I visited a specialist maker of teaching equipment that sells through dealers to technical colleges and universities. It wants a small wheeled mobile robot base for lessons and research, about 120 a year. Dealers do the repairs with hex keys and want wear parts that any supplier stocks.

The base drives on level indoor floors at 250 mm/s, crosses 3 mm sills and turns round on the spot in a 900 mm aisle between benches. It carries 5 kg on top. That load must not sag more than 1 mm at the middle, because camera masts stand there. It runs five hours on a charge while driving, on 24 V, and is to be IP21.

It may take up 480 x 330 x 280 mm with all controls, and weigh 15 kg, so that one person can lift it.

Students will drive it into table legs and chair rungs, and it must survive its own push. It has to notice obstacles on all sides, follow lines of 20 mm tape and notice crossings. Its state should show from every side. An emergency stop must cut wheels and accessories but leave the computer running, and a restart must be deliberate.

These interfaces are fixed:
- The courseware runs on a Raspberry Pi 4, which must be reachable without taking the shell off.
- Existing accessories fasten through 4 mm holes at 19.6 mm pitch.
- Accessories need 24, 12 and 5 V, and one spare stepper axis.
- Students should be able to see the electronics at work.

The aim is a works cost below 2,000 dollars.

The maker has a general workshop with machining, sheet metal, welding, printing, wood and finishing. Its regular suppliers do castings, mouldings, extrusions, springs, gears, rubber, cable sets and circuit boards.

## Design

**What the classroom asks of the drive**

I plan for 13.2 kg of robot and 5 kg of load, so 18.2 kg or 179 N. If the wheels carried all of it, each would have 89 N. On a 100 mm wheel, a 3 mm sill puts the load 17 mm behind the edge, so one wheel needs 89 x 0.017 = 1.5 N m. At 250 mm/s the wheel turns at 48 rpm.

**Two wheels in front, one ball behind**

Four driven wheels would scrub sideways in every turn and need more drives. Two wheels at the middle would turn in the smallest circle, but they need a support at each end, and on a sill a rigid frame would then lift its driven wheels. Two driven wheels ahead of the middle and one ball behind always stand on three points.

The price is a tail that swings. From the axle at x 145.5 the farthest rear corner is 370 mm away, so the robot turns in 741 mm. The 900 mm aisle allows that.

The ball is 38.1 mm across. To climb 3 mm it needs a push of 0.64 times its load, so weight belongs in front. The motors stand just behind the axle and the batteries close behind them.

**Stepper, belt and a raised plate**

A NEMA 23 stepper should give about 0.7 N m at 143 rpm, and the controller can count its steps, which saves encoders. Direct drive falls short. A 2:1 belt gives 1.3 N m at that torque, which is still a little short. With 16 and 48 teeth and 95 % efficiency the wheel gets 2.0 N m running, and 3.0 from rest.

A gearbox in line with the wheel would fit: half of 330 mm less a 24 mm tyre leaves 141 mm. It costs more than a belt and two pulleys, though, and hangs the wheel on the gearbox's own bearing. With a belt the motor can stand above the axle.

So the lower chassis is a 2 mm steel plate with its underside at 68 mm. Motors stand on it, and pillow blocks hang under it. Each 10 mm shaft runs in two blocks 50 mm apart. Wheel load and belt pull together give 89 x 53 + 131 x 24 = 7,900 N mm, or 80 MPa before belt pretension and traction, which is modest beside C45's fatigue limit of about 280 MPa, halved at the grooves. The belts draw the blocks against dowels, which square the axles. The motor brackets slide 3 mm each way for tension.

A folded aluminium guard closes each belt from below. Polyurethane foam tyres are moulded on turned aluminium hubs, and cannot go flat.

**A shell for 120 a year**

A moulded shell would need large tools paid for by 120 robots a year. Folded 1 mm steel needs none, and magnets hold on it. The mass limit leaves room for steel, while aluminium goes where little is carried: guards, deck bearers, columns.

The plan is an octagon, which a press brake can fold, and gives eight faces for eight ultrasonic modules. Four fairings, each an upper and a lower panel welded together, surround the frame. Between the panels runs a groove 17 mm high for the light strips. Cut edges are brushed before powder, which is slow handwork but suits pieces that students handle.

The side fairings sit on tabs and magnets, with two M4 screws each. The end fairings hang on M3 screws from the intermediate chassis and are screwed again below.

**The nose**

Two wheels at 2.0 N m push with 2 x 2.0 / 0.05 = 80 N. A table leg meets the upper wall. A chair rung can reach the recessed nose, so two steel brackets tie its lip to the chassis. The front lower panel is 1.5 mm thick, because the crease above the nose bears this push.

The line board stands 24 mm ahead of the nose, where a low block on the floor would hit it first. A bumper of 3 mm steel therefore runs ahead of the board and reaches down to 9 mm above the floor, just below the sensors. Its two arms lie under the lip and are screwed through it to the nose brackets.

**A deck to see through**

Steel would be stiffer but hides the electronics, so the deck is 5 mm smoked acrylic, laser cut with the 19.6 mm grid. Carried at the posts alone it spans 300 x 191 mm. A 100 mm strip across the centre holes keeps 62 mm of material, and would sag 3.7 mm under 50 N. Two folded bearers, 96 mm apart between their webs, bring that to 0.5 mm, and their webs bend about 0.1 mm. The arms that carry them out to the posts bend as well. The deck screws tighten on steel sleeves, not on the acrylic.

**Lines and obstacles**

Five reflective sensors look down from under the nose, at 0, 12 and 45 mm each side. On a 20 mm tape, a drift of about 2 mm brings the next sensor over the line, and the outer pair sees crossings. An infrared ranger looks ahead through the nose.

**Stopping, and five hours of current**

Two 12 V 5 Ah lithium iron phosphate batteries in series give 24 V and 128 Wh. I reckon with 25 W when driving with the lights in one colour.

The stop button has two contacts. One breaks the supply to the drivers and to all accessory outlets, the other the coil of the motor relay. The computer and the lights run from the logic rail, which has its own fuse, and stay on. The relay holds itself only after the start button is pressed. When it drops, a 2.2 ohm resistor loads the motors, so that they brake as generators.

Accessories get 24, 12 and 5 V outlets and a third stepper driver. Leads rise through grommets and are tied to lugs beside them, away from the belts. Those to the control board end in plugs, and no family of plug serves two voltages.

**Assembly and service**

Clinch nuts and dowels go into the lower chassis first. Axles, motors, belts, wheels, guards and nose brackets follow, then columns, ball, batteries and strap. The intermediate chassis is fitted out on the bench and screwed on top. End fairings come next, with the bumper under the front one, then sides, then the deck.

Four deck screws open the way to the computer. Batteries slide out sideways once a side fairing is off and the strap is unscrewed from below. Belts, bearings, pulleys, motors and ball unit are catalogue parts that come off with hex keys. A worn tyre is changed with its hub.

**Check against the note**

- Size: met, 436 x 296 x 251 mm over stop button, tyres and inlet, of 480 x 330 x 280.
- Mass: met, 13.2 kg reckoned of 15.
- 5 kg load, 1 mm sag: not shown. Deck and webs make 0.6 mm at the middle, and the bearers' arms add as much as 12.5 x 47.5³ / (3 x 70,000 x 16) = 0.4 mm. Acrylic also creeps, so thicker arms and a thicker deck have to be worked out and tested. The deck is no seat or step.
- 250 mm/s: met if the motor gives its 0.7 N m, to be tested.
- Five hours on 24 V: to be tested, as 128 / 25 = 5.1 h leaves hardly any reserve for ageing, so larger batteries have to be worked out. Full white would take about 31 W and leave four hours, so the controller holds white and all mixes to one colour's power.
- Aisle: met, 741 mm of 900.
- 3 mm sill: torque suffices at the wheels, 2.0 N m against 1.5. At the ball it does up to 80 / 0.64 = 125 N, so the ball's worst load has to be worked out. Tyre grip is to be tested, above all with the load at the rear.
- IP21: missed, because holes in the deck and the lower chassis are open, and so is the gap round the deck. Covers have to be worked out that stop drips and fingers, but leave the grid free for accessories and let the drivers cool.
- Its own push: to be tested at 120 N, on nose, bumper and upper wall, whose strength has still to be worked out, and in runs at 250 mm/s. The motors could give that from rest if the tyres grip. In 1 mm steel the crease under the front wall would begin yielding at about 80 N. In 1.5 mm it should bear about 80 x 1.5² = 180 N. A push at the bumper's lower edge bends one arm with up to 120 x 13.5 = 1,620 N mm, or 49 MPa.
- Obstacles, lines and crossings: to be tested. Beside and behind no sensor looks low, so rangers there have to be worked out.
- State shown on every side: provided by the circuit, to be tested. On the drives' supply the lights would go dark when the stop is pressed, so they have a 12 V converter on the logic rail. That rail then carries at most 36 W, or 2.3 A from nearly empty batteries, and has a 4 A fuse.
- Emergency stop: provided by the circuit, to be tested. It cuts the wheels and all outlets. On the logic rail the 5 V outlets would stay live, so they have their own converter behind the motor relay. It is off below 16 V, because the motors give about 6 V when the robot is pushed at 0.5 m/s.
- Deliberate restart: provided by the circuit, to be tested.
- Computer access, view of the electronics and accessory grid: met, with four deck screws, smoked acrylic and 4 mm holes at 19.6 mm.
- Outlets and spare axis: to be tested. The third driver still needs a motor lead up to the deck.
- Repair with hex keys: met for the running gear and for the inlet, whose screws go into a tapped plate instead of nuts. The switches also need a spanner, so for them this stays open: would the maker accept that?
- Stocked wear parts: missed for the tyres, which are our own, and met for the others. A stocked 100 mm wheel on a hub for our shaft must replace them. It has to be worked out how the hub passes 3.0 N m into the core of such a wheel, and its grip is to be tested.
- Cost: not costed, and to be priced against 2,000 dollars before release. Untooled sheet metal, belts in place of gearboxes, no encoders and catalogue running gear serve it. Edge brushing works against it.

There is no holding brake. Without power the robot should stay put only to about 2 degrees, and on a steeper ramp it rolls slowly. The brief names only level floors, so the maker must be asked about ramps: on them the motors need holding brakes.

The covers for IP21, the stocked wheels, the thicker deck and bearer arms, the larger batteries, the low rangers beside and behind, and the third driver's motor lead are not in the model that follows. All must be in before release.

design.py (build123d, millimetres) builds the pieces and their assembly, and ends with product, the parts list, where each made piece names the folder of its shop programs. Its other words: bodies: what moves as one, the first standing still; joins: how the copies of a body hold; joints: a tree, each at 0 in the pose drawn; couples: gears, screws, belts and cables; rolls: how it runs on the floor; cables: drawn only; order: each copy with the way it comes from, and how far; show: about six seconds of the product at work; slack: loose by nature, but captive; along: threaded on before the wire is fixed; in_place: wound, tied or threaded where it sits; carries: the load of its use; yearly: how many are made in a year; spec: the ratings, loads, sizes and flows of such a product; drives: what moves each axis; tools: tool points with their payload. Part 1 of 3:

FILE: design.py
"""A teaching robot on two belt-driven wheels and a rear ball. x forward, y to its left, z up."""
import math

from build123d import *


# ---------------------------------------------------------------- shell
HALF_LENGTH, HALF_WIDTH, CORNER = 211, 146, 51  # the octagon of the walls
UPPER_X, LOWER_X = 1.5, -1.5  # middles of the shell above and below the light band
DECK_Z, SHOULDER_Z, BAND_TOP, LEDGE_Z, TUCK_Z, SKIRT_Z = 244, 208, 147, 130, 88, 22
SHOULDER_IN, TUCK_IN = 20.5, 17  # how far shoulder and skirt stand inside the walls
RECESS_IN, FLANGE_IN = 22, 32  # the wall behind the light band and the flange that it is welded under
SKIN, SKIN_BEND, SEAM = 1, 0.5, 0.65  # sheet, inner bend radius, half a seam
FRONT_SKIN, FRONT_SEAM = 1.5, 0.85  # the front lower panel is thicker, because its crease bears the nose's push
EDGE_BREAK, SHORT_EDGE = 0.2, 5  # the cut edges of panels and chassis are brushed off so far, but for the short ones in the reliefs
FRONT, FRONT_LEFT, LEFT, REAR_LEFT, REAR, REAR_RIGHT, RIGHT, FRONT_RIGHT = range(8)
NOSE_IN, NOSE_HALF, NOSE_FOOT, LIP_Z = 30.5, 121.5, 36.5, 24
LIP_RETURN, LIP_HALF, NOSE_SCREW = 18, 92, (156, 82)  # the lip ends inboard of the wheel pulleys, and is screwed to the nose brackets
NOSE_X, NOSE_TOP = HALF_LENGTH - NOSE_IN, TUCK_Z - NOSE_IN
LIP_X = NOSE_X - (NOSE_FOOT - LIP_Z)
CHIN_ROOT = 6  # the brush stops so far from the chin's crease, which bears the nose's push and keeps its full section
SLIT_PITCH, SLIT_W, SLIT_LENGTH, SLIT_SHORT, SLIT_BOTTOM = 19, 3.8, 36, 6, 43
RANGER_Z, RANGER_LENSES, RANGER_WINDOW = 47, 21, 9
ARCH_X, ARCH_R = 145.5, 57  # wheel arch in the side
CORNER_ARCH_Z, CORNER_ARCH_R = 58, 48  # its continuation in the corner face
SKIRT_SCREW_X, SKIRT_SCREW_Z = (-38.5, -2), 59
SKIRT_HOLE, REAR_SCREW_Y = 5.5, 70  # wide, so that a fairing can be set to its seams; the rear skirt has two screws like the sides
SONAR_Z, SONAR_PITCH, SONAR_D, MESH_D, MESH_PITCH = 172, 26, 16, 12.5, 2
SONAR_FACE_IN, SONAR_WINDOW = 1.5, 18  # the transducers stand behind the skin, in windows that clear them with a bend one degree out
TAB_X, TAB_W, TAB_PLAY = 146.5, 11, 0.4
HANGER_IN, HANGER_Y, HANGER_EDGE, HANGER_PLAY = 34, 70, 7, 1  # M3 standoffs that hold the end fairings up under slots of the intermediate chassis
TIE_L, TIE_W, SHOULDER_TIE_Z, SKIRT_TIE_Z = 20, 14, 229, 36  # welded behind the open seams of the end fairings
CONTROL_HOLE, CONTROL_PITCH = 22.3, 45  # selector and start button flank the stop button
KEY_W, KEY_OVER, KEY_PLAY = 3.2, 24.1, 0.2  # IEC 60947-5-1: the notch that keeps a control from turning, and the size over hole and notch
CONTROL_SPOTS = [(k * CONTROL_PITCH, 0) for k in (-1, 0, 1)]
DIFFUSER, DIFFUSER_IN, DIFFUSER_EDGE = 1.5, 17, 1.5
DIFFUSER_TAPE, DIFFUSER_PLAY = 0.5, 1  # room over a diffuser's upright: for the foam tape that lifts its foot off the ledge, and for powder and the bends' scatter
STRIP_W, STRIP_T, STRIP_Z, STRIP_SOCKET, STRIP_PLAY = 10, 2.5, 139, (11, 5, 8), 0.8

# ---------------------------------------------------------------- deck
DECK_T, DECK_PLAY, GRID, GRID_HOLE = 5, 1.6, 19.6, 4
PORT_D, CENTRE_PORT_D, SIDE_PORT_Y = 18, 22, 88
ARC_SLOTS, RADIAL_SLOT, SHORT_SLOT = ((22, 84), (38, 68)), (41, 96), 8  # (radius, angle); from, to; length
POST_X, POST_Y = 150, 95.5
BEARER_T, BEARER_H, BEARER_END_H = 2, 24, 14  # two angles under the deck carry its middle to the posts
BEARER_Y, BEARER_GAP, BEARER_ARM = (48, 64), (39, 73), (142, 166)  # from and to: the flange in the row without holes, its gaps under the diagonal slots, its arms
SLEEVE_D, SLEEVE_L, SLEEVE_PLAY = 6, DECK_T + 0.5, 0.4  # the deck screws tighten on steel sleeves, which stand proud by the tape and the sheet's scatter
POST_TOP = DECK_Z - DECK_T - BEARER_T
INLET_X, INLET_FLANGE, INLET_T, INLET_HOLE, INLET_SCREW, INLET_SCREW_HOLE = -8 * GRID, 29, 4.5, 22, 10.7, 3.6
INLET_PLATE = 3  # tapped, so that the inlet needs no nuts

# ---------------------------------------------------------------- wheels
AXLE_X, WHEEL_D, TRACK, TYRE_W, HUB_D = 145.5, 100, 272, 24, 80
AXLE_Z = WHEEL_D / 2
LUGS, GROOVE_W, GROOVE_DEPTH = 33, 3.7, 3.3
BOSS_D, BOSS_L, HUB_BORE_DEPTH, WHEEL_SET_SCREW = 26, 11, 27, 5  # the boss stops on the wheel pulley
SHAFT_D, SHAFT_PLAY, SHAFT_Y, SHAFT_L, COLLAR_D, FLAT_DEPTH, FLAT_L = 10, 0.02, 26, 113, 13, 1, 45  # SHAFT_Y: its inner end
RELIEF_D, RELIEF_W, CENTRE_DEPTH = 9.5, 1.5, 2.5  # it is ground between centres, with a groove for the wheel on each side of the collar

# ---------------------------------------------------------------- line sensor board
PCB = 1.6
LINE_X, LINE_Z, LINE_L, LINE_W, LINE_CORNER = 152, 18, 51, 143, 10  # rear edge, upper face, sizes
LINE_SCREW_X, LINE_SCREW_Y = 8, (-64, 0, 64)
BUMPER_T, BUMPER_X, BUMPER_Y, BUMPER_Z = 3, (148, 188, 209), (70, 92), 9  # sheet; ends of its arms, rear and front of its bar; its arms, from and to; its lower edge, below the sensors
REFLEX_X, REFLEX_Y = 44, (-45, -12, 0, 12, 45)
REFLEX_CLIP_HOLE, REFLEX_CLIPS = 2.5, 3.8  # TCRT5000

CLEAR = {2: 2.4, 3: 3.4, 4: 4.5, 5: 5.5}  # ISO 273 medium
CLINCH_HOLE = {3: 4.2, 4: 5.4, 5: 6.4, 6: 8.7}  # self-clinching nuts
STANDOFF_HOLE = 4.2  # self-clinching standoffs, M2 to M3: for sheet from 1, and 6 from an edge
LOW, HIGH = (Align.CENTER, Align.CENTER, Align.MIN), (Align.CENTER, Align.CENTER, Align.MAX)
UP = Vector(0, 0, 1)
HANGERS = [(HALF_LENGTH - HANGER_IN, s * HANGER_Y) for s in (-1, 1)]
POSTS = [(s * POST_X, t * POST_Y) for s in (-1, 1) for t in (-1, 1)]
INLET_SCREWS = [(s * INLET_SCREW, s * INLET_SCREW) for s in (-1, 1)]
SIDES = (-1, 1)  # right, left

# ---------------------------------------------------------------- belt drives
BELT_PITCH, BELT_W, BELT_BACK, MOTOR_TEETH, WHEEL_TEETH = 3, 9, 1.2, 16, 48  # 3GT, 255 long
PULLEY_Y, PULLEY_W, MOTOR_PULLEY_HUB, WHEEL_PULLEY_HUB = 101, 10, (15, 6), (25, 8)  # inner flange; hubs: across, long
MOTOR_X, MOTOR_Z, MOTOR_FACE_Y = AXLE_X - 56.3, AXLE_Z + 54, 92
MOTOR_SIZE, MOTOR_L, MOTOR_SCREWS, MOTOR_PILOT, MOTOR_SHAFT, MOTOR_SHAFT_L, MOTOR_FLAT = 57, 76, 47.14, 38.1, 6.35, 21, 0.5  # NEMA 23
BLOCK_Y, BLOCK_L, BLOCK_HEIGHT, BLOCK_BOLTS, BLOCK_FOOT = (33, 83), 67, 18, 53, 6  # KP000 pillow blocks
RING_D, RING_BACK, RING_FRONT, RING_SCREW_Z = 15, 4, 11, 8.7  # their inner rings: how far they reach each way from the block's middle
COLLAR_FROM, COLLAR_TO = BLOCK_Y[0] + RING_FRONT - SHAFT_Y, BLOCK_Y[1] - RING_FRONT - SHAFT_Y  # the shaft's collar lies between the rings
SHAFT_SPACER = PULLEY_Y - WHEEL_PULLEY_HUB[1] - BLOCK_Y[1] - RING_BACK  # from the outer ring to the pulley
DOWEL_D, DOWEL_L = 4, 8  # the belt draws each block against a dowel; the four stand in line and square the axles
DOWELS = [(AXLE_X - (BLOCK_L + DOWEL_D) / 2, s * y) for s in SIDES for y in BLOCK_Y]
BRACKET_HALF, FOOT_HALF, FOOT_Y, TENSION = 31, 21, 44, 3
MOTOR_FLANGE, WASHER_T, WAVE_T = 5, 0.8, 0.5
FOOT_NUTS = [(s * 14, y) for s in (-1, 1) for y in (53, 77)]
RATIO = WHEEL_TEETH / MOTOR_TEETH

# ---------------------------------------------------------------- lower chassis
PLATE = 2
BASE_Z = AXLE_Z + BLOCK_HEIGHT
BASE_TOP = BASE_Z + PLATE
BASE_FRONT, BASE_STEP, BASE_NARROW, BASE_CORNER, SKIRT_FLANGE = 183, 15, 96, 44, 20
BASE_WIDE, BASE_REAR = HALF_WIDTH - TUCK_IN - SKIN, LOWER_X - HALF_LENGTH + TUCK_IN + SKIN
COLUMN, COLUMN_CORE, COLUMN_THREAD = 20, 3.3, 14
COLUMN_X, COLUMN_Y = 158, 58
COLUMNS = [(s * COLUMN_X, t * COLUMN_Y) for s in (-1, 1) for t in (-1, 1)]
NOSE_BRACKET_X, NOSE_BRACKET_Y, NOSE_BRACKET_SCREW_X, NOSE_BRACKET_FOOT, SHAFT_ROOM = (124, 175), (48, 71), 132, 8, 9.5  # its head, from and to; the foot reaches so far round its nut
BALL_X, BALL_D, BALL_UNIT_H, BALL_BOLTS = -160, 38.1, 46, 74
BALL_BRACKET_L, BALL_BRACKET_W, BALL_FOOT = 56, 96, 18
BALL_FOOT_HOLES = [(s * 20, t * COLUMN_Y) for s in (-1, 1) for t in (-1, 1)]
BALL_HOLES = [(0, s * BALL_BOLTS / 2) for s in SIDES]
BATTERY_X, BATTERY_L, BATTERY_W, BATTERY_H, BATTERY_PLAY = -22, 101, 90, 70, 2  # lying on their sides, close behind the motors to load the wheels; foam fills the play
POLE_Y, POLE_Z, POLE_L = 31, 50, 6
STRAP_T, STRAP_W, STRAP_SCREW_Y, STRAP_LIP, PAD_T, PAD_SQUEEZE = 1.5, 30, 104, 16, 8, 2.5
BUFFER_T, BUFFER_H, BUFFER_Z = 3, 8, 64.5
SPEAKER_X, SPEAKER_Y, SPEAKER_SCREWS = -108, -86, 56
ACCESSORY_X = -110  # the third driver
FUSE_X, FUSE_Y, FUSE_TAB = -100, 98, 13  # just behind the left fairing
GROMMET_HOLE, NOSE_GROMMET = 20, (154, 0)
BASE_WINDOWS = [(BATTERY_X, -BATTERY_W / 2, 66, 56), (BATTERY_X, BATTERY_W / 2, 66, 56), (ACCESSORY_X, 0, 38, 60), (82, 0, 62, 44)]  # air for batteries, driver and motors: middle, length, width
RESISTOR_X, RESISTOR_BODY, RESISTOR_FOOT, RESISTOR_LUGS = -172, (14.2, 49, 14.8), 2.5, 72  # the brake resistor, size HS50, gives its heat to the plate
RESISTOR_HOLES = [(s * 10.7, s * 19.85) for s in SIDES]

# ---------------------------------------------------------------- belt guards
GUARD_T, GUARD_Z, GUARD_TOP = 2, 21, BASE_Z - PLATE  # sheet, underside of its floor, top of its wall
GUARD_KNEE, GUARD_STEP, GUARD_TOE, GUARD_FRONT = 60, 98, 159, 175  # along x: the floor slopes up behind the knee, narrows at the wheel and ends at the nose
GUARD_PLAY = 2.5  # to skirt, wheel and the pulley's hub
GUARD_SCREW_X = (38, 88)

# ---------------------------------------------------------------- cable ties
BAND_W, BAND_T, BAND_LOCK = 2.5, 1, 4.5  # a tie's strap and its head
LOOM_D = 16
LUG_OUT, LUG_W, LUG_H, LUG_NECK, LUG_NOTCH = 18, 10, 13, 7, (6, 9)  # a lug is folded up beside each grommet, and the loom is tied to its neck
NOSE_LUG, LUGS_AT = 180, {"front": 90, "middle": 0, "rear left": 135, "rear right": 225}  # the way from each grommet to its lug
STRIP_LEAD_D, STRIP_TIE_X, STRIP_TIE_Y, STRIP_TIE_SLOT = 4, -44, 106, (4, 2)  # the side strips' leads are tied up under the intermediate chassis, behind their sockets

# ---------------------------------------------------------------- intermediate chassis, from the middle of the upper shell
SHELF_Z, SHELF_T = 157, 1.5
SHELF_TOP = SHELF_Z + SHELF_T
SONAR_CAN, SONAR_STANDOFF, SONAR_PLUG_Z, SONAR_PLUG_IN = 12, 5, -5, 23
SONAR_SCREWS = [(s * 20.5, 8) for s in (-1, 1)]  # HC-SR04, by its upper holes
FLAP_IN, FLAP_W, FLAP_TOP = SONAR_FACE_IN + SONAR_CAN + PCB + SONAR_STANDOFF - SHELF_T, 53, 186
MAGNET_D, MAGNET_T, MAGNET_Z, TONGUE_W = 12, 3, 175, 20
MAGNETS = {FRONT: 58, LEFT: 110, REAR: 58, RIGHT: 110}  # each side of a face's middle
GROMMETS = {"front": (160, 0), "middle": (45, 7), "rear left": (-155, 20), "rear right": (-155, -20)}
DRIVER_X, DRIVER_Y = {"right": 40, "left": 106}, 68  # both on the left, so that the computer has the right half to itself
DRIVER_SCREWS, DRIVER_EAR, DRIVER_H, DRIVER_PLUG_X, DRIVER_PLUG_TOP = 85, 2, 21, -23, 22
DRIVER_PLUGS = {"signal": (-22, 4), "motor": (8, 4), "power": (25, 2)}  # place, poles
COMPUTER, COMPUTER_STANDOFF = Pos(56, -58) * Rot(0, 0, -90), 8  # USB and Ethernet face forward, video and supply to the right, each with room for its plug
USB_PLUG = 35  # with its strain relief
COMPUTER_HOLES = [(s * 24.5, y) for s in (-1, 1) for y in (-39, 19)]  # Raspberry Pi: 58 x 49
BOARD_X, BOARD_L, BOARD_W, BOARD_HOLE, BOARD_STANDOFF = -68, 136, 200, 3.2, 10
BOARD_HOLES = [(s * 41, y) for s in (-1, 1) for y in (-81, -27, 27, 81)]
SOCKET_X = 57  # two rows of upright sockets on the control board
FRONT_SOCKETS = {"right sonar": -85, "front right sonar": -75, "computer": -63, "right signal": -53, "left signal": -43, "ranger": -33, "line": -23,
                 "front sonar": 8, "right strip": 19, "front strip": 30, "left strip": 41, "right power": 52, "left power": 63, "front left sonar": 74, "left sonar": 85}
REAR_SOCKETS = {"rear right sonar": -74, "rear sonar": -62, "rear left sonar": -50, "accessory signal": -39, "speaker": -28, "rear strip": -17, "accessory power": -6,
                "inlet": 6, "battery": 30, "controls": 46}
CONTROL_PINS = (4.2, 5.5)  # Mini-Fit Jr, two rows of four
SOCKETS = {**{name: (SOCKET_X, y) for name, y in FRONT_SOCKETS.items()}, **{name: (-SOCKET_X, y) for name, y in REAR_SOCKETS.items()}, "brake": (-41, 73.5)}
USB_SOCKET_Y, USB_SOCKET_Z = -8.5, 6  # type B, its mouth at the board's front edge
LINE_SOCKET, LINE_SPACER = (7, -26), 6
RANGER_SPACER, RANGER_EAR, RANGER_SCREWS, RANGER_PLUG_UP = 20, 1.5, 37, 12.4  # GP2Y0A02
CONTROL_DEPTH, CONTROL_TAB, INLET_DEPTH = 33, 4, 28
MOTOR_HOLES = [(s * MOTOR_SCREWS / 2, t * MOTOR_SCREWS / 2) for s in (-1, 1) for t in (-1, 1)]
STRAP_SCREWS = [(BATTERY_X, s * STRAP_SCREW_Y) for s in SIDES]
DRIVER_HOLES = [(0, s * DRIVER_SCREWS / 2) for s in SIDES]
SPEAKER_HOLES = [(0, s * SPEAKER_SCREWS / 2) for s in SIDES]
NOSE_BRACKET_HOLES = [(NOSE_BRACKET_SCREW_X, s * COLUMN_Y) for s in SIDES]
STRIP_TIES = [(STRIP_TIE_X, s * STRIP_TIE_Y) for s in SIDES]


# ================================================================ sheet metal features
def edges_of(face):
    return list(zip(face, face[1:] + face[:1]))


def normal_of(face):
    return sum((a.cross(b) for a, b in edges_of(face)), Vector()).normalized()


def shared_edge(faces, new):
    """The first of the faces that has an edge in line with one of the new face's: its number, and both edges' numbers."""
    for i, face in enumerate(faces):
        for e, (a, b) in enumerate(edges_of(face)):
            along = (b - a).normalized()
            for g, ends in enumerate(edges_of(new)):
                low, high = sorted((p - a).dot(along) for p in ends)
                if all((p - a).cross(along).length < 1e-6 for p in ends) and min(high, (b - a).length) - max(low, 0) > 1:
                    return i, e, g


def set_back(face, amounts):
    """The face with each edge moved inward by its amount."""
    n, corners = normal_of(face), []
    ways = [(b - a).normalized() for a, b in edges_of(face)]
    for k, p in enumerate(face):
        before, after = ways[k - 1], ways[k]
        corners.append(p + (after * amounts[k - 1] - before * amounts[k]) / before.cross(after).dot(n))
    return corners


def fold_sheet(outlines, thickness, radius):
    """A base flange and its edge flanges. The outlines lie on one side of the sheet and meet in sharp corners; the first runs anticlockwise as seen from that side."""
    faces, bends = [[Vector(p) for p in outlines[0]]], []
    setbacks = [[0] * len(outline) for outline in outlines]
    for j, outline in enumerate(outlines[1:], 1):
        face = [Vector(p) for p in outline]
        i, e, g = shared_edge(faces, face)
        (a, b), (c, d) = edges_of(faces[i])[e], edges_of(face)[g]
        if (b - a).dot(d - c) > 0:
            face.reverse()
            i, e, g = shared_edge(faces, face)
        n, m = normal_of(faces[i]), normal_of(face)
        angle = math.atan2(n.cross(m).dot((b - a).normalized()), n.dot(m))
        depth = radius + thickness if angle > 0 else -radius  # of the bend's axis under the outlined side
        setbacks[i][e] = setbacks[j][g] = depth * math.tan(angle / 2)
        faces.append(face)
        bends.append((i, e, j, g, angle, depth))
    flats = [set_back(face, amounts) for face, amounts in zip(faces, setbacks)]
    for flat in flats:
        extrude(Face(Wire.make_polygon(flat)), thickness, dir=-normal_of(flat))
    for i, e, j, g, angle, depth in bends:
        (a, b), (d, c), n = edges_of(flats[i])[e], edges_of(flats[j])[g], normal_of(flats[i])
        along = (b - a).normalized()
        p, q = a + along * max((c - a).dot(along), 0), b + along * min((d - b).dot(along), 0)
        section = Face(Wire.make_polygon([p, q, q - n * thickness, p - n * thickness]))
        revolve(section, Axis(p - n * depth, along if angle > 0 else -along), abs(math.degrees(angle)))


def pierce(plane, spots, diameter, depth):
    """Round holes from a plane into the material behind it."""
    with BuildSketch(plane) as holes:
        with Locations(*spots):
            Circle(diameter / 2)
    extrude(holes.sketch, -depth, mode=Mode.SUBTRACT)


def break_edges(sheet, thickness):
    """Chamfers the outline and the windows of a folded sheet on both sides, from bend to bend. The holes for screws and clinch parts keep their full depth."""
    faces_at, chamfers = {}, []
    for face in sheet.faces():
        for edge in face.edges():
            faces_at.setdefault(edge, []).append(face)
    for flat in sheet.faces().filter_by(GeomType.PLANE).filter_by(lambda f: f.area > thickness * f.outer_wire().length):
        for edge in flat.edges().filter_by(lambda e: round(2 * e.radius, 1) > max(CLINCH_HOLE.values()) if e.is_closed else e.length > SHORT_EDGE):
            corner, up = edge @ 0, flat.normal_at()
            out = next(f for f in faces_at[edge] if f != flat).normal_at(corner)
            if abs(out.dot(up)) < 0.01:
                chamfers.append(Solid.sweep(Face(Wire.make_polygon([corner, corner - up * EDGE_BREAK, corner - out * EDGE_BREAK])), edge))
    add(chamfers, mode=Mode.SUBTRACT)


def flange(a, b, *steps):
    """Outlines of flanges that follow each other from the edge a to b, each reaching one step further."""
    a, b, outlines = Vector(a), Vector(b), []
    for step in map(Vector, steps):
        outlines.append([a, b, b + step, a + step])
        a, b = a + step, b + step
    return outlines


def rectangle(x0, x1, y0, y1, z):
    return [(x0, y0, z), (x1, y0, z), (x1, y1, z), (x0, y1, z)]


def tie_lug(place, thickness):
    """A lug with a neck, folded up out of a window that lets the brake's die through. place: a grommet's middle on the sheet's upper face, its x toward the lug."""
    plane, face, root = Plane(place), LUG_OUT - thickness, LUG_OUT - 3 * thickness
    with BuildSketch(plane) as window:
        with Locations((root + thickness / 2, 0)):
            Rectangle(LUG_H + 4.5 * thickness, LUG_W + 2 * thickness, align=(Align.MIN, Align.CENTER))
    extrude(window.sketch, -thickness, mode=Mode.SUBTRACT)
    half = [(LUG_W, 0), (LUG_W, LUG_NOTCH[0]), (LUG_NECK, LUG_NOTCH[0]), (LUG_NECK, LUG_NOTCH[1]), (LUG_W, LUG_NOTCH[1]), (LUG_W, LUG_H)]
    outlines = rectangle(root, face, -LUG_W / 2, LUG_W / 2, 0), [(face, s * w / 2, z) for s in SIDES for w, z in half[::-s]]
    fold_sheet([[plane.from_local_coords(p) for p in outline] for outline in outlines], thickness, thickness)


# ================================================================ the octagon
def corners(inset, z):
    length, width, cut = HALF_LENGTH - inset, HALF_WIDTH - inset, CORNER - inset * (2 - math.sqrt(2))
    half = [(length, cut - width), (length, width - cut), (length - cut, width), (cut - length, width)]
    return [Vector(s * x, s * y, z) for s in (1, -1) for x, y in half]


def rim(side, inset, z, gaps=(SEAM, SEAM)):
    """The ends of one side of the octagon, drawn back from its corners."""
    a, b = edges_of(corners(inset, z))[side]
    along = (b - a).normalized()
    return a + along * gaps[0], b - along * gaps[1]


def facet(side, lower, upper, gaps=(SEAM, SEAM)):
    """One side's face between two levels, each (inset, z)."""
    return [*rim(side, *lower, gaps), *rim(side, *upper, gaps)[::-1]]


def facets(side, *levels, seam=SEAM):
    return [facet(side, a, b, (seam, seam)) for a, b in zip(levels, levels[1:])]


def wall(side, inset, z):
    """The upright plane in the middle of a side, facing outward."""
    a, b = rim(side, inset, z)
    return Plane((a + b) / 2, x_dir=b - a, z_dir=(b - a).cross(UP))


def end_walls(side, z0, z1, seam=SEAM):
    """The middle wall of an end fairing, and the two corner walls that are bent from it."""
    return [facet((side + k) % 8, (0, z0), (0, z1), gaps) for k, gaps in ((0, (0, 0)), (-1, (seam, 0)), (1, (0, seam)))]


def shoulder(side):
    """The plane in the middle of a side's shoulder, facing outward."""
    a, b = rim(side, SHOULDER_IN / 2, (SHOULDER_Z + DECK_Z) / 2)
    return Plane((a + b) / 2, x_dir=b - a, z_dir=normal_of(facet(side, *SHOULDER)))


SHOULDER = (0, SHOULDER_Z), (SHOULDER_IN, DECK_Z - 0.2)
BAND_FLANGE = (0, BAND_TOP), (FLANGE_IN, BAND_TOP)
RECESS = (0, LEDGE_Z), (RECESS_IN, LEDGE_Z), (RECESS_IN, BAND_TOP)
SKIRT = (0, TUCK_Z), (TUCK_IN, TUCK_Z - TUCK_IN), (TUCK_IN, SKIRT_Z)
SONAR_PAIR = [(s * SONAR_PITCH / 2, 0) for s in (-1, 1)]
MESH = [(i * MESH_PITCH / 2, j * MESH_PITCH / 2) for i in range(-5, 6, 2) for j in range(-5, 6, 2) if math.hypot(i, j) < MESH_D / MESH_PITCH - 1]


# ================================================================ fairings: an upper and a lower panel each, tack-welded (TIG) in a jig behind the light band
def strip_window(side, thickness=SKIN):
    """The light strip's socket passes through the wall behind it."""
    with BuildSketch(wall(side, RECESS_IN, STRIP_Z)) as window:
        RectangleRounded(STRIP_SOCKET[0] + 2 * STRIP_PLAY, STRIP_SOCKET[1] + 2 * STRIP_PLAY, 1)
    extrude(window.sketch, -thickness, mode=Mode.SUBTRACT)


def make_side_upper_panel(brushed=True):
    with BuildPart() as panel:
        fold_sheet([facet(RIGHT, (0, BAND_TOP), (0, SHOULDER_Z)), facet(RIGHT, *SHOULDER), facet(RIGHT, *BAND_FLANGE)], SKIN, SKIN_BEND)
        pierce(wall(RIGHT, 0, SONAR_Z), SONAR_PAIR, SONAR_WINDOW, SKIN)
        with BuildSketch(wall(RIGHT, 0, SHELF_Z + SHELF_T / 2)):  # slots for the chassis' tabs
            with Locations((-TAB_X, 0), (TAB_X, 0)):
                Rectangle(TAB_W + 2 * TAB_PLAY, SHELF_T + 2 * TAB_PLAY)
        extrude(amount=-SKIN, mode=Mode.SUBTRACT)
        if brushed:
            break_edges(panel.part, SKIN)
    return panel.part


def make_front_upper_panel(brushed=True):
    with BuildPart() as panel:
        fold_sheet([*end_walls(FRONT, BAND_TOP, SHOULDER_Z),
                    *[facet(side, *SHOULDER) for side in (FRONT, FRONT_LEFT, FRONT_RIGHT)],
                    facet(FRONT, (0, BAND_TOP), (HANGER_IN + HANGER_EDGE, BAND_TOP)),
                    *[facet(side, *BAND_FLANGE) for side in (FRONT_LEFT, FRONT_RIGHT)]], SKIN, SKIN_BEND)
        for side in (FRONT, FRONT_LEFT, FRONT_RIGHT):
            pierce(wall(side, 0, SONAR_Z), SONAR_PAIR, SONAR_WINDOW, SKIN)
        pierce(Plane.XY.offset(BAND_TOP + SKIN), HANGERS, STANDOFF_HOLE, SKIN)
        if brushed:
            break_edges(panel.part, SKIN)
    return panel.part


def make_rear_upper_panel(brushed=True):
    """The front one with keyed holes for 22 mm controls (IEC 60947-5-1) in its shoulder; it is fitted turned half round."""
    with BuildPart() as panel:
        add(make_front_upper_panel(brushed=False))
        with BuildSketch(shoulder(FRONT).offset(SKIN)):
            with Locations(*CONTROL_SPOTS):
                Circle(CONTROL_HOLE / 2)
                Rectangle(KEY_OVER - CONTROL_HOLE / 2, KEY_W, align=(Align.MIN, Align.CENTER))
        extrude(amount=-3 * SKIN, mode=Mode.SUBTRACT)
        if brushed:
            break_edges(panel.part, SKIN)
    return panel.part


def make_right_lower_panel(brushed=True):
    with BuildPart() as panel:
        arch_at = lambda z: ARCH_X - math.sqrt(ARCH_R ** 2 - (z - AXLE_Z) ** 2) - 1
        rear_low, front_low, front_top, rear_top = facet(RIGHT, (0, TUCK_Z), (0, LEDGE_Z))
        crease, knee, hem = (rim(RIGHT, *level)[0] for level in SKIRT)
        to_arch = lambda p, z: Vector(arch_at(z), p.Y, p.Z)
        fold_sheet([[rear_low, to_arch(crease, TUCK_Z), (ARCH_X, rear_low.Y, TUCK_Z + 10), front_low + UP * 10, front_top, rear_top],
                    *facets(RIGHT, *RECESS),
                    [crease, to_arch(crease, TUCK_Z), to_arch(knee, knee.Z), knee],
                    [knee, to_arch(knee, knee.Z), to_arch(hem, knee.Z), hem]], SKIN, SKIN_BEND)
        pierce(wall(RIGHT, 0, AXLE_Z), [(ARCH_X, 0)], 2 * ARCH_R, SKIN)
        pierce(wall(RIGHT, TUCK_IN, AXLE_Z), [(ARCH_X, 0)], 2 * ARCH_R, SKIN)
        pierce(wall(RIGHT, TUCK_IN, SKIRT_SCREW_Z), [(x, 0) for x in SKIRT_SCREW_X], SKIRT_HOLE, SKIN)
        strip_window(RIGHT)
        if brushed:
            break_edges(panel.part, SKIN)
    return panel.part


def make_left_lower_panel(brushed=True):
    with BuildPart() as panel:
        add(mirror(make_right_lower_panel(brushed), Plane.XZ, mode=Mode.PRIVATE))
    return panel.part


def make_front_lower_panel(brushed=True):
    with BuildPart() as panel:
        middle, (a, b, c, d), _ = end_walls(FRONT, TUCK_Z, LEDGE_Z, FRONT_SEAM)
        drop, along = 22, (b - a).normalized()  # the corner wall runs down to meet the chin
        point = b - along * (drop * math.sqrt(2)) - UP * drop
        corner = [Vector(a.X, a.Y, point.Z), point, b, c, d]
        half = HALF_WIDTH - CORNER - 1.7 * FRONT_SKIN  # and covers its edge
        flare = NOSE_HALF - half
        chin = [(HALF_LENGTH, half, TUCK_Z), (HALF_LENGTH - flare, NOSE_HALF, TUCK_Z - flare), (NOSE_X, NOSE_HALF, NOSE_TOP)]
        across = lambda points: [(x, -y, z) for x, y, z in points]
        fold_sheet([middle, corner, across(corner),
                    *[face for side in (FRONT, FRONT_LEFT, FRONT_RIGHT) for face in facets(side, *RECESS, seam=FRONT_SEAM)],
                    chin + across(chin)[::-1],
                    *flange(chin[-1], across(chin)[-1], (0, 0, NOSE_FOOT - NOSE_TOP), (LIP_X - NOSE_X, 0, LIP_Z - NOSE_FOOT)),
                    *flange((LIP_X, LIP_HALF, LIP_Z), (LIP_X, -LIP_HALF, LIP_Z), (-LIP_RETURN, 0, 0))], FRONT_SKIN, FRONT_SKIN / 2)
        for side, way in ((FRONT_RIGHT, -1), (FRONT_LEFT, 1)):
            pierce(wall(side, 0, CORNER_ARCH_Z), [(way * (CORNER / math.sqrt(2) - 1), 0)], 2 * CORNER_ARCH_R, FRONT_SKIN)
        with BuildSketch(Plane((NOSE_X, 0, NOSE_TOP), x_dir=(1, 0, 1), z_dir=(1, 0, -1))):  # slits in the chin
            for k in range(-2, 3):
                SlotArc(Edge.make_line((-1 if k else SLIT_SHORT + SLIT_W / 2, k * SLIT_PITCH), (SLIT_LENGTH - SLIT_W / 2, k * SLIT_PITCH)), SLIT_W)
        extrude(amount=-1.5 * FRONT_SKIN, mode=Mode.SUBTRACT)
        nose = wall(FRONT, NOSE_IN, 0)
        with BuildSketch(nose):  # four run on into the skirt
            with Locations(*[(k * SLIT_PITCH, (SLIT_BOTTOM + NOSE_TOP + SLIT_W) / 2) for k in (-2, -1, 1, 2)]):
                SlotOverall(NOSE_TOP + SLIT_W - SLIT_BOTTOM, SLIT_W, rotation=90)
        extrude(amount=-FRONT_SKIN, mode=Mode.SUBTRACT)
        pierce(nose, [(s * RANGER_LENSES / 2, RANGER_Z) for s in (-1, 1)], RANGER_WINDOW, FRONT_SKIN)
        pierce(Plane.XY.offset(LIP_Z + FRONT_SKIN), [(LINE_X + LINE_SCREW_X - LOWER_X, y) for y in LINE_SCREW_Y], CLINCH_HOLE[3], FRONT_SKIN)
        pierce(Plane.XY.offset(LIP_Z + FRONT_SKIN), [(NOSE_SCREW[0] - LOWER_X, s * NOSE_SCREW[1]) for s in SIDES], SKIRT_HOLE, FRONT_SKIN)
        strip_window(FRONT, FRONT_SKIN)
        if brushed:
            root = panel.part & Solid.make_box(2 * CHIN_ROOT, 2 * NOSE_HALF, 2 * CHIN_ROOT, Plane((HALF_LENGTH - CHIN_ROOT, -NOSE_HALF, TUCK_Z - CHIN_ROOT)))
            break_edges(panel.part, FRONT_SKIN)
            add(root)
    return panel.part


def make_rear_lower_panel(brushed=True):
    """Tucked like the sides; it is fitted turned half round"""
    with BuildPart() as panel:
        fold_sheet([*end_walls(FRONT, TUCK_Z, LEDGE_Z),
                    *[face for side in (FRONT, FRONT_LEFT, FRONT_RIGHT) for face in facets(side, *RECESS) + facets(side, *SKIRT)]], SKIN, SKIN_BEND)
        pierce(wall(FRONT, TUCK_IN, SKIRT_SCREW_Z), [(s * REAR_SCREW_Y, 0) for s in SIDES], SKIRT_HOLE, SKIN)
        strip_window(FRONT)
        if brushed:
            break_edges(panel.part, SKIN)
    return panel.part


def inner_seam(side, levels, z):
    """Inside the skin, where a side's face meets the one before it: a plane at height z, its z up the seam and its x outward; and the angle between the faces."""
    before, after = (normal_of(facet(k % 8, *levels)) for k in (side - 1, side))
    low, high = (corners(inset + SKIN / math.hypot(after.X, after.Y), height)[side] for inset, height in sorted(levels, key=lambda p: p[1]))
    before, after = (n * math.copysign(1, n.dot(Vector(low.X, low.Y))) for n in (before, after))
    return Plane(low + (high - low) * ((z - low.Z) / (high.Z - low.Z)), x_dir=before + after, z_dir=high - low), before.get_angle(after)


def tie(angle):
    """An angle of sheet, its outer crease along z."""
    back, aside = TIE_W * math.sin(math.radians(angle / 2)), TIE_W * math.cos(math.radians(angle / 2))
    with BuildPart() as strap:
        fold_sheet(flange((-back, -aside, TIE_L / 2), (-back, -aside, -TIE_L / 2), (back, aside, 0), (-back, aside, 0)), SKIN, SKIN)
    return strap.part


def make_shoulder_tie():
    return tie(inner_seam(FRONT, SHOULDER, SHOULDER_TIE_Z)[1])


def make_skirt_tie():
    return tie(inner_seam(REAR, SKIRT[1:], SKIRT_TIE_Z)[1])


def diffuser(side, axes=Plane.XY):
    """An angle of opal acrylic: its foot is bonded to the ledge, and the strip shines through its upright."""
    with BuildPart() as angle:
        foot = LEDGE_Z + DIFFUSER
        levels, gaps = ((DIFFUSER_EDGE, foot), (DIFFUSER_IN, foot), (DIFFUSER_IN, BAND_TOP - DIFFUSER_TAPE - DIFFUSER_PLAY)), (SEAM + 0.2, SEAM + 0.2)
        fold_sheet([[axes.to_local_coords(p) for p in facet(side, a, b, gaps)] for a, b in zip(levels, levels[1:])], DIFFUSER, DIFFUSER)
    return angle.part


def make_side_diffuser():
    return diffuser(RIGHT)


def make_end_diffuser():
    return diffuser(FRONT)


def make_corner_diffuser():
    """In the axes of its wall: x along it, y up, z outward."""
    return diffuser(FRONT_RIGHT, wall(FRONT_RIGHT, 0, 0))


def make_deck():
    with BuildPart() as deck:
        with BuildSketch():
            Polygon(*[(p.X, p.Y) for p in corners(SHOULDER_IN + DECK_PLAY, 0)], align=None)
            grid = {(s * i, t * j) for s in (-1, 1) for t in (-1, 1) for j, first in ((0, 1), (1, 2), (2, 3), (4, 2)) for i in range(first, 10)}
            ports, short_slots = {(-6, 0), (6, 0), (8, 0)}, {(i, j) for i in (6, 9) for j in (-1, 1)}
            on_grid = lambda spots: [(i * GRID, j * GRID) for i, j in sorted(spots)]
            side_ports = (0, -SIDE_PORT_Y), (0, SIDE_PORT_Y)
            with Locations(*on_grid(grid - ports - short_slots - {(-8, 0)})):
                Circle(GRID_HOLE / 2, mode=Mode.SUBTRACT)
            with Locations(*on_grid(short_slots)):
                SlotOverall(SHORT_SLOT, GRID_HOLE, rotation=90, mode=Mode.SUBTRACT)
            with Locations(*on_grid(ports), *side_ports):
                Circle(PORT_D / 2, mode=Mode.SUBTRACT)
            with Locations(*side_ports), GridLocations(2 * GRID, 2 * GRID, 2, 2):
                Circle(GRID_HOLE / 2, mode=Mode.SUBTRACT)
            Circle(CENTRE_PORT_D / 2, mode=Mode.SUBTRACT)
            for radius, angle in ARC_SLOTS:
                for middle in (90, 270):
                    SlotArc(Edge.make_circle(radius, start_angle=middle - angle / 2, end_angle=middle + angle / 2), GRID_HOLE, mode=Mode.SUBTRACT)
            with PolarLocations(sum(RADIAL_SLOT) / 2, 4, 45):
                SlotCenterToCenter(RADIAL_SLOT[1] - RADIAL_SLOT[0], GRID_HOLE, mode=Mode.SUBTRACT)
            with Locations(*POSTS):
                Circle((SLEEVE_D + SLEEVE_PLAY) / 2, mode=Mode.SUBTRACT)
            with Locations((INLET_X, 0)):
                Circle(INLET_HOLE / 2, mode=Mode.SUBTRACT)
                with Locations(*INLET_SCREWS):
                    Circle(INLET_SCREW_HOLE / 2, mode=Mode.SUBTRACT)
        extrude(amount=DECK_T)
    return deck.part


def make_inlet_plate():
    """It lies under the deck, and is tapped M3 for the inlet's screws."""
    with BuildPart() as plate:
        with BuildSketch():
            RectangleRounded(INLET_FLANGE, INLET_FLANGE, 3)
            Circle(INLET_HOLE / 2, mode=Mode.SUBTRACT)
            with Locations(*INLET_SCREWS):
                Circle(1.5, mode=Mode.SUBTRACT)
        extrude(amount=INLET_PLATE)
    return plate.part


def make_deck_bearer():
    """The left one, its upper face on z = 0. It is taped under the deck and lifts off with it; the deck screws clamp its arms to the posts"""
    with BuildPart() as bearer:
        (web, edge), (middle, gap), (arm, end) = BEARER_Y, BEARER_GAP, BEARER_ARM
        tip = POST_Y + COLUMN / 2
        half = [(end, 0), (end, -BEARER_END_H), (gap, -BEARER_H)]
        ends = [[(s * x, y, 0) for x, y in ((gap, web), (end, web), (end, tip), (arm, tip), (arm, edge), (gap, edge))] for s in SIDES]
        fold_sheet([[(s * x, web, z) for s in SIDES for x, z in half[::-s]], rectangle(-middle, middle, web, edge, 0), *ends], BEARER_T, BEARER_T)
        pierce(Plane.XY, [(s * x, y) for s in SIDES for x, y in ((POST_X, POST_Y), (8 * GRID, 4 * GRID))], CLEAR[4], BEARER_T)  # the second repeats a hole of the deck
    return bearer.part


# ================================================================ wheels, about z, outer face on z = 0 and boss upward
def make_wheel_hub():
    with BuildPart() as hub:
        Cylinder(HUB_D / 2, TYRE_W, align=LOW)
        Cylinder(BOSS_D / 2, TYRE_W + BOSS_L, align=LOW)
        mouth = Plane.XY.offset(TYRE_W + BOSS_L)
        with Locations(mouth):
            Hole(SHAFT_D / 2, HUB_BORE_DEPTH)
        chamfer(hub.edges().group_by(Axis.Z)[-1], 0.5)
        with BuildSketch(Plane.XZ):  # room for the reamer's lead and the drill's point
            top, r = TYRE_W + BOSS_L - HUB_BORE_DEPTH, (SHAFT_D - 0.2) / 2
            Polygon((0, top), (0, top - 1 - r * math.tan(math.radians(20))), (r, top - 1), (r, top), align=None)
        revolve(axis=Axis.Z, mode=Mode.SUBTRACT)
        pierce(Plane.YZ.offset(BOSS_D / 2), [(0, TYRE_W + BOSS_L / 2)], WHEEL_SET_SCREW, BOSS_D / 2)
    return hub.part


def make_tyre():
    with BuildPart() as tyre:
        with BuildSketch():
            Circle(WHEEL_D / 2)
            Circle(HUB_D / 2, mode=Mode.SUBTRACT)
            with PolarLocations(WHEEL_D / 2, LUGS, 180 / LUGS):
                Rectangle(2 * GROOVE_DEPTH, GROOVE_W, mode=Mode.SUBTRACT)
        extrude(amount=TYRE_W)
    return tyre.part


def make_line_board():
    """Parts on its upper face here; it hangs upside down under the nose."""
    with BuildPart() as board:
        with BuildSketch() as outline:
            Rectangle(LINE_L, LINE_W, align=(Align.MIN, Align.CENTER))
            chamfer(outline.vertices().group_by(Axis.X)[-1], LINE_CORNER)
            with Locations(*[(LINE_SCREW_X, y) for y in LINE_SCREW_Y]):
                Circle(BOARD_HOLE / 2, mode=Mode.SUBTRACT)
            with Locations(*[(REFLEX_X, y) for y in REFLEX_Y]), GridLocations(0, REFLEX_CLIPS, 1, 2):
                Circle(REFLEX_CLIP_HOLE / 2, mode=Mode.SUBTRACT)
        extrude(amount=PCB)
    return board.part


def make_half_shaft():
    """Along z from its inner end. A bearing ring stops on each side of the collar; the flat takes the set screws of pulley and wheel"""
    with BuildPart() as shaft:
        Cylinder((SHAFT_D - SHAFT_PLAY) / 2, SHAFT_L, align=LOW)
        chamfer(shaft.edges().filter_by(GeomType.CIRCLE), 0.5)
        with Locations((0, 0, COLLAR_FROM)):
            Cylinder(COLLAR_D / 2, COLLAR_TO - COLLAR_FROM, align=LOW)
        with BuildSketch(Plane.XZ):
            with Locations((RELIEF_D / 2, COLLAR_FROM - RELIEF_W), (RELIEF_D / 2, COLLAR_TO)):
                Rectangle(COLLAR_D / 2, RELIEF_W, align=(Align.MIN, Align.MIN))
            for z, way in ((0, 1), (SHAFT_L, -1)):
                Polygon(*[(0, z), (CENTRE_DEPTH * math.tan(math.radians(30)), z), (0, z + way * CENTRE_DEPTH)][::way], align=None)
        revolve(axis=Axis.Z, mode=Mode.SUBTRACT)
        with Locations((SHAFT_D / 2 - FLAT_DEPTH, 0, SHAFT_L)):
            Box(SHAFT_D, SHAFT_D, FLAT_L, align=(Align.MIN, Align.CENTER, Align.MAX), mode=Mode.SUBTRACT)
    return shaft.part


# ================================================================ frame
def make_lower_chassis(brushed=True):
    with BuildPart() as chassis:
        z, top = BASE_TOP, Plane.XY.offset(BASE_TOP)
        half = [(BASE_FRONT, BASE_NARROW), (BASE_STEP, BASE_NARROW), (BASE_STEP, BASE_WIDE), (BASE_REAR + BASE_CORNER, BASE_WIDE), (BASE_REAR, BASE_WIDE - BASE_CORNER)]
        outlines = [[(x, y, z) for x, y in half] + [(x, -y, z) for x, y in half[::-1]]]
        for s in SIDES:
            outlines += flange((BASE_STEP, s * BASE_WIDE, z), (BASE_REAR + BASE_CORNER + 8, s * BASE_WIDE, z), (0, 0, -SKIRT_FLANGE))  # carries the side skirt
            outlines += flange((BASE_STEP + 6, s * BASE_NARROW, z), (MOTOR_X + FOOT_HALF, s * BASE_NARROW, z), (0, 0, -SKIRT_FLANGE))  # carries the belt guard
        outlines += flange((BASE_REAR, -80, z), (BASE_REAR, 80, z), (0, 0, -SKIRT_FLANGE)) + flange((BASE_FRONT, -72, z), (BASE_FRONT, 72, z), (0, 0, 14))
        fold_sheet(outlines, PLATE, PLATE)
        pierce(top, [(AXLE_X + k * BLOCK_BOLTS / 2, s * y) for k in (-1, 1) for s in SIDES for y in BLOCK_Y], CLINCH_HOLE[6], PLATE)
        pierce(top, DOWELS, DOWEL_D, PLATE)  # reamed
        pierce(top, [(UPPER_X + x, y) for x, y in COLUMNS] + STRAP_SCREWS, CLEAR[4], PLATE)
        pierce(top, [(BALL_X + x, y) for x, y in BALL_FOOT_HOLES] + [(ACCESSORY_X, y) for _, y in DRIVER_HOLES] + NOSE_BRACKET_HOLES + [(FUSE_X - FUSE_TAB, FUSE_Y)], CLINCH_HOLE[4], PLATE)
        pierce(top, [(SPEAKER_X, SPEAKER_Y + y) for _, y in SPEAKER_HOLES] + [(RESISTOR_X + x, y) for x, y in RESISTOR_HOLES], CLINCH_HOLE[3], PLATE)
        pierce(top, [NOSE_GROMMET], GROMMET_HOLE, PLATE)
        tie_lug(NOSE_LOOM, PLATE)
        for hole in GUARD_HOLES:
            pierce(Plane(hole), [(0, 0)], CLINCH_HOLE[4], PLATE)
        for s in SIDES:
            pierce(Plane((LOWER_X, s * BASE_WIDE, SKIRT_SCREW_Z), x_dir=(1, 0, 0), z_dir=(0, s, 0)), [(x, 0) for x in SKIRT_SCREW_X], CLINCH_HOLE[4], PLATE)
        pierce(Plane.YZ.offset(BASE_REAR + PLATE), [(s * REAR_SCREW_Y, SKIRT_SCREW_Z) for s in SIDES], CLINCH_HOLE[4], PLATE)
        with BuildSketch(top):
            with Locations(*[(MOTOR_X + x, s * y) for x, y in FOOT_NUTS for s in SIDES]):  # the motors slide to tension the belts
                SlotCenterToCenter(2 * TENSION, CLEAR[4])
            for x, y, length, width in BASE_WINDOWS:
                with Locations((x, y)):
                    RectangleRounded(length, width, 8)
            with Locations((SPEAKER_X, SPEAKER_Y)):  # speaker grille
                Circle(3.5)
                with PolarLocations(11, 6):
                    Circle(3.5)
        extrude(amount=-PLATE, mode=Mode.SUBTRACT)
        if brushed:
            break_edges(chassis.part, PLATE)
    return chassis.part

def make_intermediate_chassis(brushed=True):
    """An octagon with a flap for each ultrasonic module, tongues for the fairings' magnets, and tabs that locate the side fairings."""
    with BuildPart() as shelf:
        outline, flaps, top = [], [], Plane.XY.offset(SHELF_TOP)
        for side in range(8):
            at = lambda along, inset: wall(side, inset, SHELF_Z).from_local_coords((along, 0, 0))
            rise = (0, 0, FLAP_TOP - SHELF_Z)
            flaps += flange(at(-FLAP_W / 2, FLAP_IN), at(FLAP_W / 2, FLAP_IN), rise)
            if side not in MAGNETS:
                continue
            tongues = [(s * MAGNETS[side], TONGUE_W, SKIN + MAGNET_T) for s in (-1, 1)]
            for middle, width, inset in tongues:
                flaps += flange(at(middle - width / 2, inset), at(middle + width / 2, inset), rise)
            a, b = rim(side, FLAP_IN, SHELF_Z, (0, 0))
            if side in (LEFT, RIGHT):
                tongues = [(-TAB_X, TAB_W, 0), *tongues, (TAB_X, TAB_W, 0)]
            steps = [at(m + k * w / 2, i) for m, w, inset in tongues for k, i in ((-1, FLAP_IN), (-1, inset), (1, inset), (1, FLAP_IN))]
            if side in (LEFT, RIGHT):  # a tab's outer flank runs into the corner's edge
                short = (b - a).length / 2 - TAB_X - TAB_W / 2
                outline += [at(-TAB_X - TAB_W / 2, FLAP_IN - short), *steps[1:-1], at(TAB_X + TAB_W / 2, FLAP_IN - short)]
            else:
                outline += [a, *steps, b]
        fold_sheet([outline[::-1], *flaps], SHELF_T, SHELF_T)
        for side in range(8):
            flap = wall(side, FLAP_IN, SONAR_Z)
            pierce(flap, SONAR_SCREWS, STANDOFF_HOLE, SHELF_T)
            with BuildSketch(flap):  # the module's plug passes through
                with Locations((0, SONAR_PLUG_Z + 3)):
                    RectangleRounded(20, 13, 2)
            extrude(amount=-SHELF_T, mode=Mode.SUBTRACT)
        pierce(top, COLUMNS + POSTS, CLEAR[4], SHELF_T)
        pierce(top, GROMMETS.values(), GROMMET_HOLE, SHELF_T)
        for loom in LOOMS:
            tie_lug(loom, SHELF_T)
        pierce(top, [(x, DRIVER_Y + y) for x in DRIVER_X.values() for _, y in DRIVER_HOLES], CLINCH_HOLE[4], SHELF_T)
        pierce(top, [(BOARD_X + x, y) for x, y in BOARD_HOLES] + [COMPUTER * Pos(x, y) for x, y in COMPUTER_HOLES], STANDOFF_HOLE, SHELF_T)
        with BuildSketch(top):
            with Locations(*HANGERS, *[(-x, y) for x, y in HANGERS]):
                SlotCenterToCenter(2 * HANGER_PLAY, CLEAR[3])
            with Locations(*STRIP_TIES), GridLocations(0, STRIP_LEAD_D + STRIP_TIE_SLOT[1], 1, 2):
                Rectangle(*STRIP_TIE_SLOT)
            with Locations((BOARD_X, 0)), GridLocations(0, 68, 1, 3):  # air for the boards and drivers
                RectangleRounded(66, 56, 8)
            with Locations(COMPUTER * Pos(0, -10)):
                RectangleRounded(34, 70, 8)
            with Locations(*[(x, DRIVER_Y) for x in DRIVER_X.values()]):
                RectangleRounded(38, 60, 8)
        extrude(amount=-SHELF_T, mode=Mode.SUBTRACT)
        if brushed:
            break_edges(shelf.part, SHELF_T)
    return shelf.part


def column_section():
    """20 x 20 T-slot profile of the M4 series: 6 mm slots, and a core at the tap's size."""
    with BuildSketch() as section:
        RectangleRounded(COLUMN, COLUMN, 1)
        slot = [(3.7, 2.6), (6.6, 5.5), (8.2, 5.5), (8.2, 3.1), (COLUMN / 2, 3.1)]
        with PolarLocations(0, 4):
            Polygon(*[(x, -y) for x, y in slot], *slot[::-1], align=None, mode=Mode.SUBTRACT)
        Circle(COLUMN_CORE / 2, mode=Mode.SUBTRACT)
    return section.sketch


def column(length):
    with BuildPart() as post:
        extrude(column_section(), length)
        for end in (Plane.XY.offset(length), Plane.YX):
            pierce(end, [(0, 0)], 4, COLUMN_THREAD)  # tapped M4
    return post.part


def make_lower_column():
    return column(SHELF_Z - BASE_TOP)


def make_upper_column():
    return column(POST_TOP - SHELF_TOP)


def make_motor_bracket():
    """Its foot stands on z = 0, under the motor; the upright takes a NEMA 23 face."""
    with BuildPart() as bracket:
        y, axis = MOTOR_FACE_Y + PLATE, MOTOR_Z - BASE_TOP
        half = [(FOOT_HALF, 0), (FOOT_HALF, 2.2 * PLATE), (BRACKET_HALF, 2.2 * PLATE), (BRACKET_HALF, axis + BRACKET_HALF - 3), (BRACKET_HALF - 3, axis + BRACKET_HALF)]
        fold_sheet([rectangle(-FOOT_HALF, FOOT_HALF, FOOT_Y, y, 0)[::-1], [(x, y, z) for x, z in half] + [(-x, y, z) for x, z in half[::-1]]], PLATE, PLATE)
        face = Plane((0, y, axis), x_dir=(1, 0, 0), z_dir=(0, 1, 0))
        pierce(face, [(0, 0)], MOTOR_PILOT + 0.4, PLATE)
        pierce(face, MOTOR_HOLES, CLINCH_HOLE[4], PLATE)
        pierce(Plane.XY.offset(PLATE), FOOT_NUTS, CLINCH_HOLE[4], PLATE)
    return bracket.part


def make_ball_bracket():
    """A hat, with the ball unit's seat on z = 0."""
    with BuildPart() as bracket:
        x, y, height = BALL_BRACKET_L / 2, BALL_BRACKET_W / 2, BASE_Z - PLATE - BALL_UNIT_H
        fold_sheet([rectangle(-x, x, -y, y, 0)[::-1], *[face for s in SIDES for face in flange((-x, s * y, 0), (x, s * y, 0), (0, 0, height), (0, s * BALL_FOOT, 0))]], PLATE, PLATE)
        pierce(Plane.XY.offset(PLATE), BALL_HOLES, CLINCH_HOLE[5], PLATE)
        feet = Plane.XY.offset(height + PLATE)
        pierce(feet, BALL_FOOT_HOLES, CLEAR[4], PLATE)
        pierce(feet, [(UPPER_X - COLUMN_X - BALL_X, s * COLUMN_Y) for s in SIDES], 8, PLATE)  # the heads of the rear columns' screws
    return bracket.part


def make_left_nose_bracket():
    """A Z from the chassis down to the nose's lip. Its web stands fore and aft, round the shaft, and takes what the nose runs into."""
    with BuildPart() as bracket:
        (rear, front), (inner, web), z = NOSE_BRACKET_X, NOSE_BRACKET_Y, LIP_Z + FRONT_SKIN + PLATE
        heel, toe, outer = NOSE_SCREW[0] - NOSE_BRACKET_FOOT, NOSE_SCREW[0] + NOSE_BRACKET_FOOT, NOSE_SCREW[1] + NOSE_BRACKET_FOOT
        throat, above, below = AXLE_X + SHAFT_ROOM, AXLE_Z + SHAFT_ROOM - 1, AXLE_Z - SHAFT_ROOM
        outline = [(rear, BASE_Z), (front, BASE_Z), (front, z + 2 * PLATE + front - toe), (toe, z + 2 * PLATE), (toe, z), (heel, z), (heel, below - throat + heel), (throat, below), (throat, above), (rear, above)]
        fold_sheet([rectangle(rear, front, inner, web, BASE_Z), [(x, web, h) for x, h in outline], rectangle(heel, toe, web, outer, z)], PLATE, PLATE)
        pierce(Plane.XY.offset(BASE_Z), [(NOSE_BRACKET_SCREW_X, COLUMN_Y), (UPPER_X + COLUMN_X, COLUMN_Y)], CLEAR[4], PLATE)
        pierce(Plane.XY.offset(z), [NOSE_SCREW], CLINCH_HOLE[4], PLATE)
    return bracket.part


def make_right_nose_bracket():
    with BuildPart() as bracket:
        add(mirror(make_left_nose_bracket(), Plane.XZ, mode=Mode.PRIVATE))
    return bracket.part


def make_line_bumper(brushed=True):
    """A U under the nose's lip, open to the rear, so that it slides in over the line board. Its front is folded down ahead of the board."""
    with BuildPart() as bumper:
        (rear, back, front), (inner, outer) = BUMPER_X, BUMPER_Y
        half = [(front, outer), (rear, outer), (rear, inner), (back, inner)]
        outline = [(x, y, LIP_Z) for x, y in half] + [(x, -y, LIP_Z) for x, y in half[::-1]]
        fold_sheet([outline, *flange((front, outer, LIP_Z), (front, -outer, LIP_Z), (0, 0, BUMPER_Z - LIP_Z))], BUMPER_T, BUMPER_T)
        pierce(Plane.XY.offset(LIP_Z), NOSE_HOLES, CLEAR[4], BUMPER_T)
        if brushed:
            break_edges(bumper.part, BUMPER_T)
    return bumper.part


def make_left_belt_guard():
    """It shuts the belt's room from below, between chassis, skirt, wheel and nose. Its wall is screwed to the chassis' flange, and is slotted for the pulley's hub"""
    with BuildPart() as guard:
        hub, foot = WHEEL_PULLEY_HUB[0] / 2 + GUARD_PLAY, GUARD_Z + 3 * GUARD_T
        heel, knee, toe = (Vector(x, BASE_NARROW, z) for x, z in ((BASE_STEP, GUARD_TOP), (GUARD_KNEE, GUARD_Z), (GUARD_TOE, GUARD_Z)))
        ahead = [(GUARD_TOE, foot), (GUARD_FRONT, foot + GUARD_FRONT - GUARD_TOE), (GUARD_FRONT, GUARD_TOP)]
        wide, narrow = (Vector(0, y - GUARD_PLAY - BASE_NARROW) for y in (BASE_WIDE, (TRACK - TYRE_W) / 2))
        slope = (knee - heel).normalized()
        low, high = knee - slope * GUARD_T, heel + slope * 2 * GUARD_T  # floor and slope are folded one by one, with a gap between them
        start, step = knee + Vector(GUARD_T, 0), Vector(GUARD_STEP, BASE_NARROW, GUARD_Z)
        fold_sheet([[heel, knee, toe, *[(x, BASE_NARROW, z) for x, z in ahead]],
                    [start, toe, toe + narrow, step + narrow, step + wide, start + wide], [high, low, low + wide, high + wide]], GUARD_T, GUARD_T)
        face = Plane((0, BASE_NARROW, 0), x_dir=(1, 0, 0), z_dir=(0, -1, 0))
        pierce(face, [(x, SKIRT_SCREW_Z) for x in GUARD_SCREW_X], CLEAR[4], GUARD_T)
        with BuildSketch(face):
            with Locations((AXLE_X, AXLE_Z + hub)):
                SlotCenterToCenter(2 * hub, 2 * hub, rotation=90)
        extrude(amount=-GUARD_T, mode=Mode.SUBTRACT)
        with BuildSketch(Plane.XY.offset(GUARD_Z)):  # the key for the wheel's set screw goes in here
            with Locations((AXLE_X, (TRACK - TYRE_W) / 2)):
                SlotCenterToCenter(BOSS_L, WHEEL_SET_SCREW, rotation=90)
        extrude(amount=GUARD_T, mode=Mode.SUBTRACT)
    return guard.part


def make_right_belt_guard():
    with BuildPart() as guard:
        add(mirror(make_left_belt_guard(), Plane.XZ, mode=Mode.PRIVATE))
    return guard.part


def make_battery_strap():
    """A hat over both batteries, its feet on z = 0, with an arm whose lips hold them fore and aft. It is screwed from under the chassis, and slides out sideways with them."""
    with BuildPart() as strap:
        z, w = BATTERY_H + PAD_T - PAD_SQUEEZE, STRAP_W / 2
        x, y = BATTERY_L / 2 + BATTERY_PLAY, BATTERY_W + BATTERY_PLAY
        quarter = [(x, w), (w, w), (w, y)]
        half = quarter + [(-u, v) for u, v in quarter[::-1]]
        outlines = [[(s * u, s * v, z) for s in (1, -1) for u, v in half][::-1]]
        for s in SIDES:
            outlines += flange((-w, s * y, z), (w, s * y, z), (0, 0, -z), (0, s * (STRAP_SCREW_Y + 8 - y), 0))
            outlines += flange((s * x, -w, z), (s * x, w, z), (0, 0, -STRAP_LIP))
        fold_sheet(outlines, STRAP_T, STRAP_T)
        pierce(Plane.XY.offset(STRAP_T), [(0, s * STRAP_SCREW_Y) for s in SIDES], CLINCH_HOLE[4], STRAP_T)
    return strap.part


def make_battery_pad():
    with BuildPart() as pad:
        with BuildSketch():
            RectangleRounded(STRAP_W - 2, 2 * BATTERY_W - 6, 3)
        extrude(amount=PAD_T)
    return pad.part


def make_battery_buffer():
    """Foam inside the strap's legs and lips."""
    with BuildPart() as buffer:
        with BuildSketch():
            RectangleRounded(STRAP_W - 2, BUFFER_H, 2)
        extrude(amount=BUFFER_T)
    return buffer.part


def make_control_board():
    with BuildPart() as board:
        with BuildSketch():
            Rectangle(BOARD_L, BOARD_W)
            with Locations(*BOARD_HOLES):
                Circle(BOARD_HOLE / 2, mode=Mode.SUBTRACT)
        extrude(amount=PCB)
    return board.part
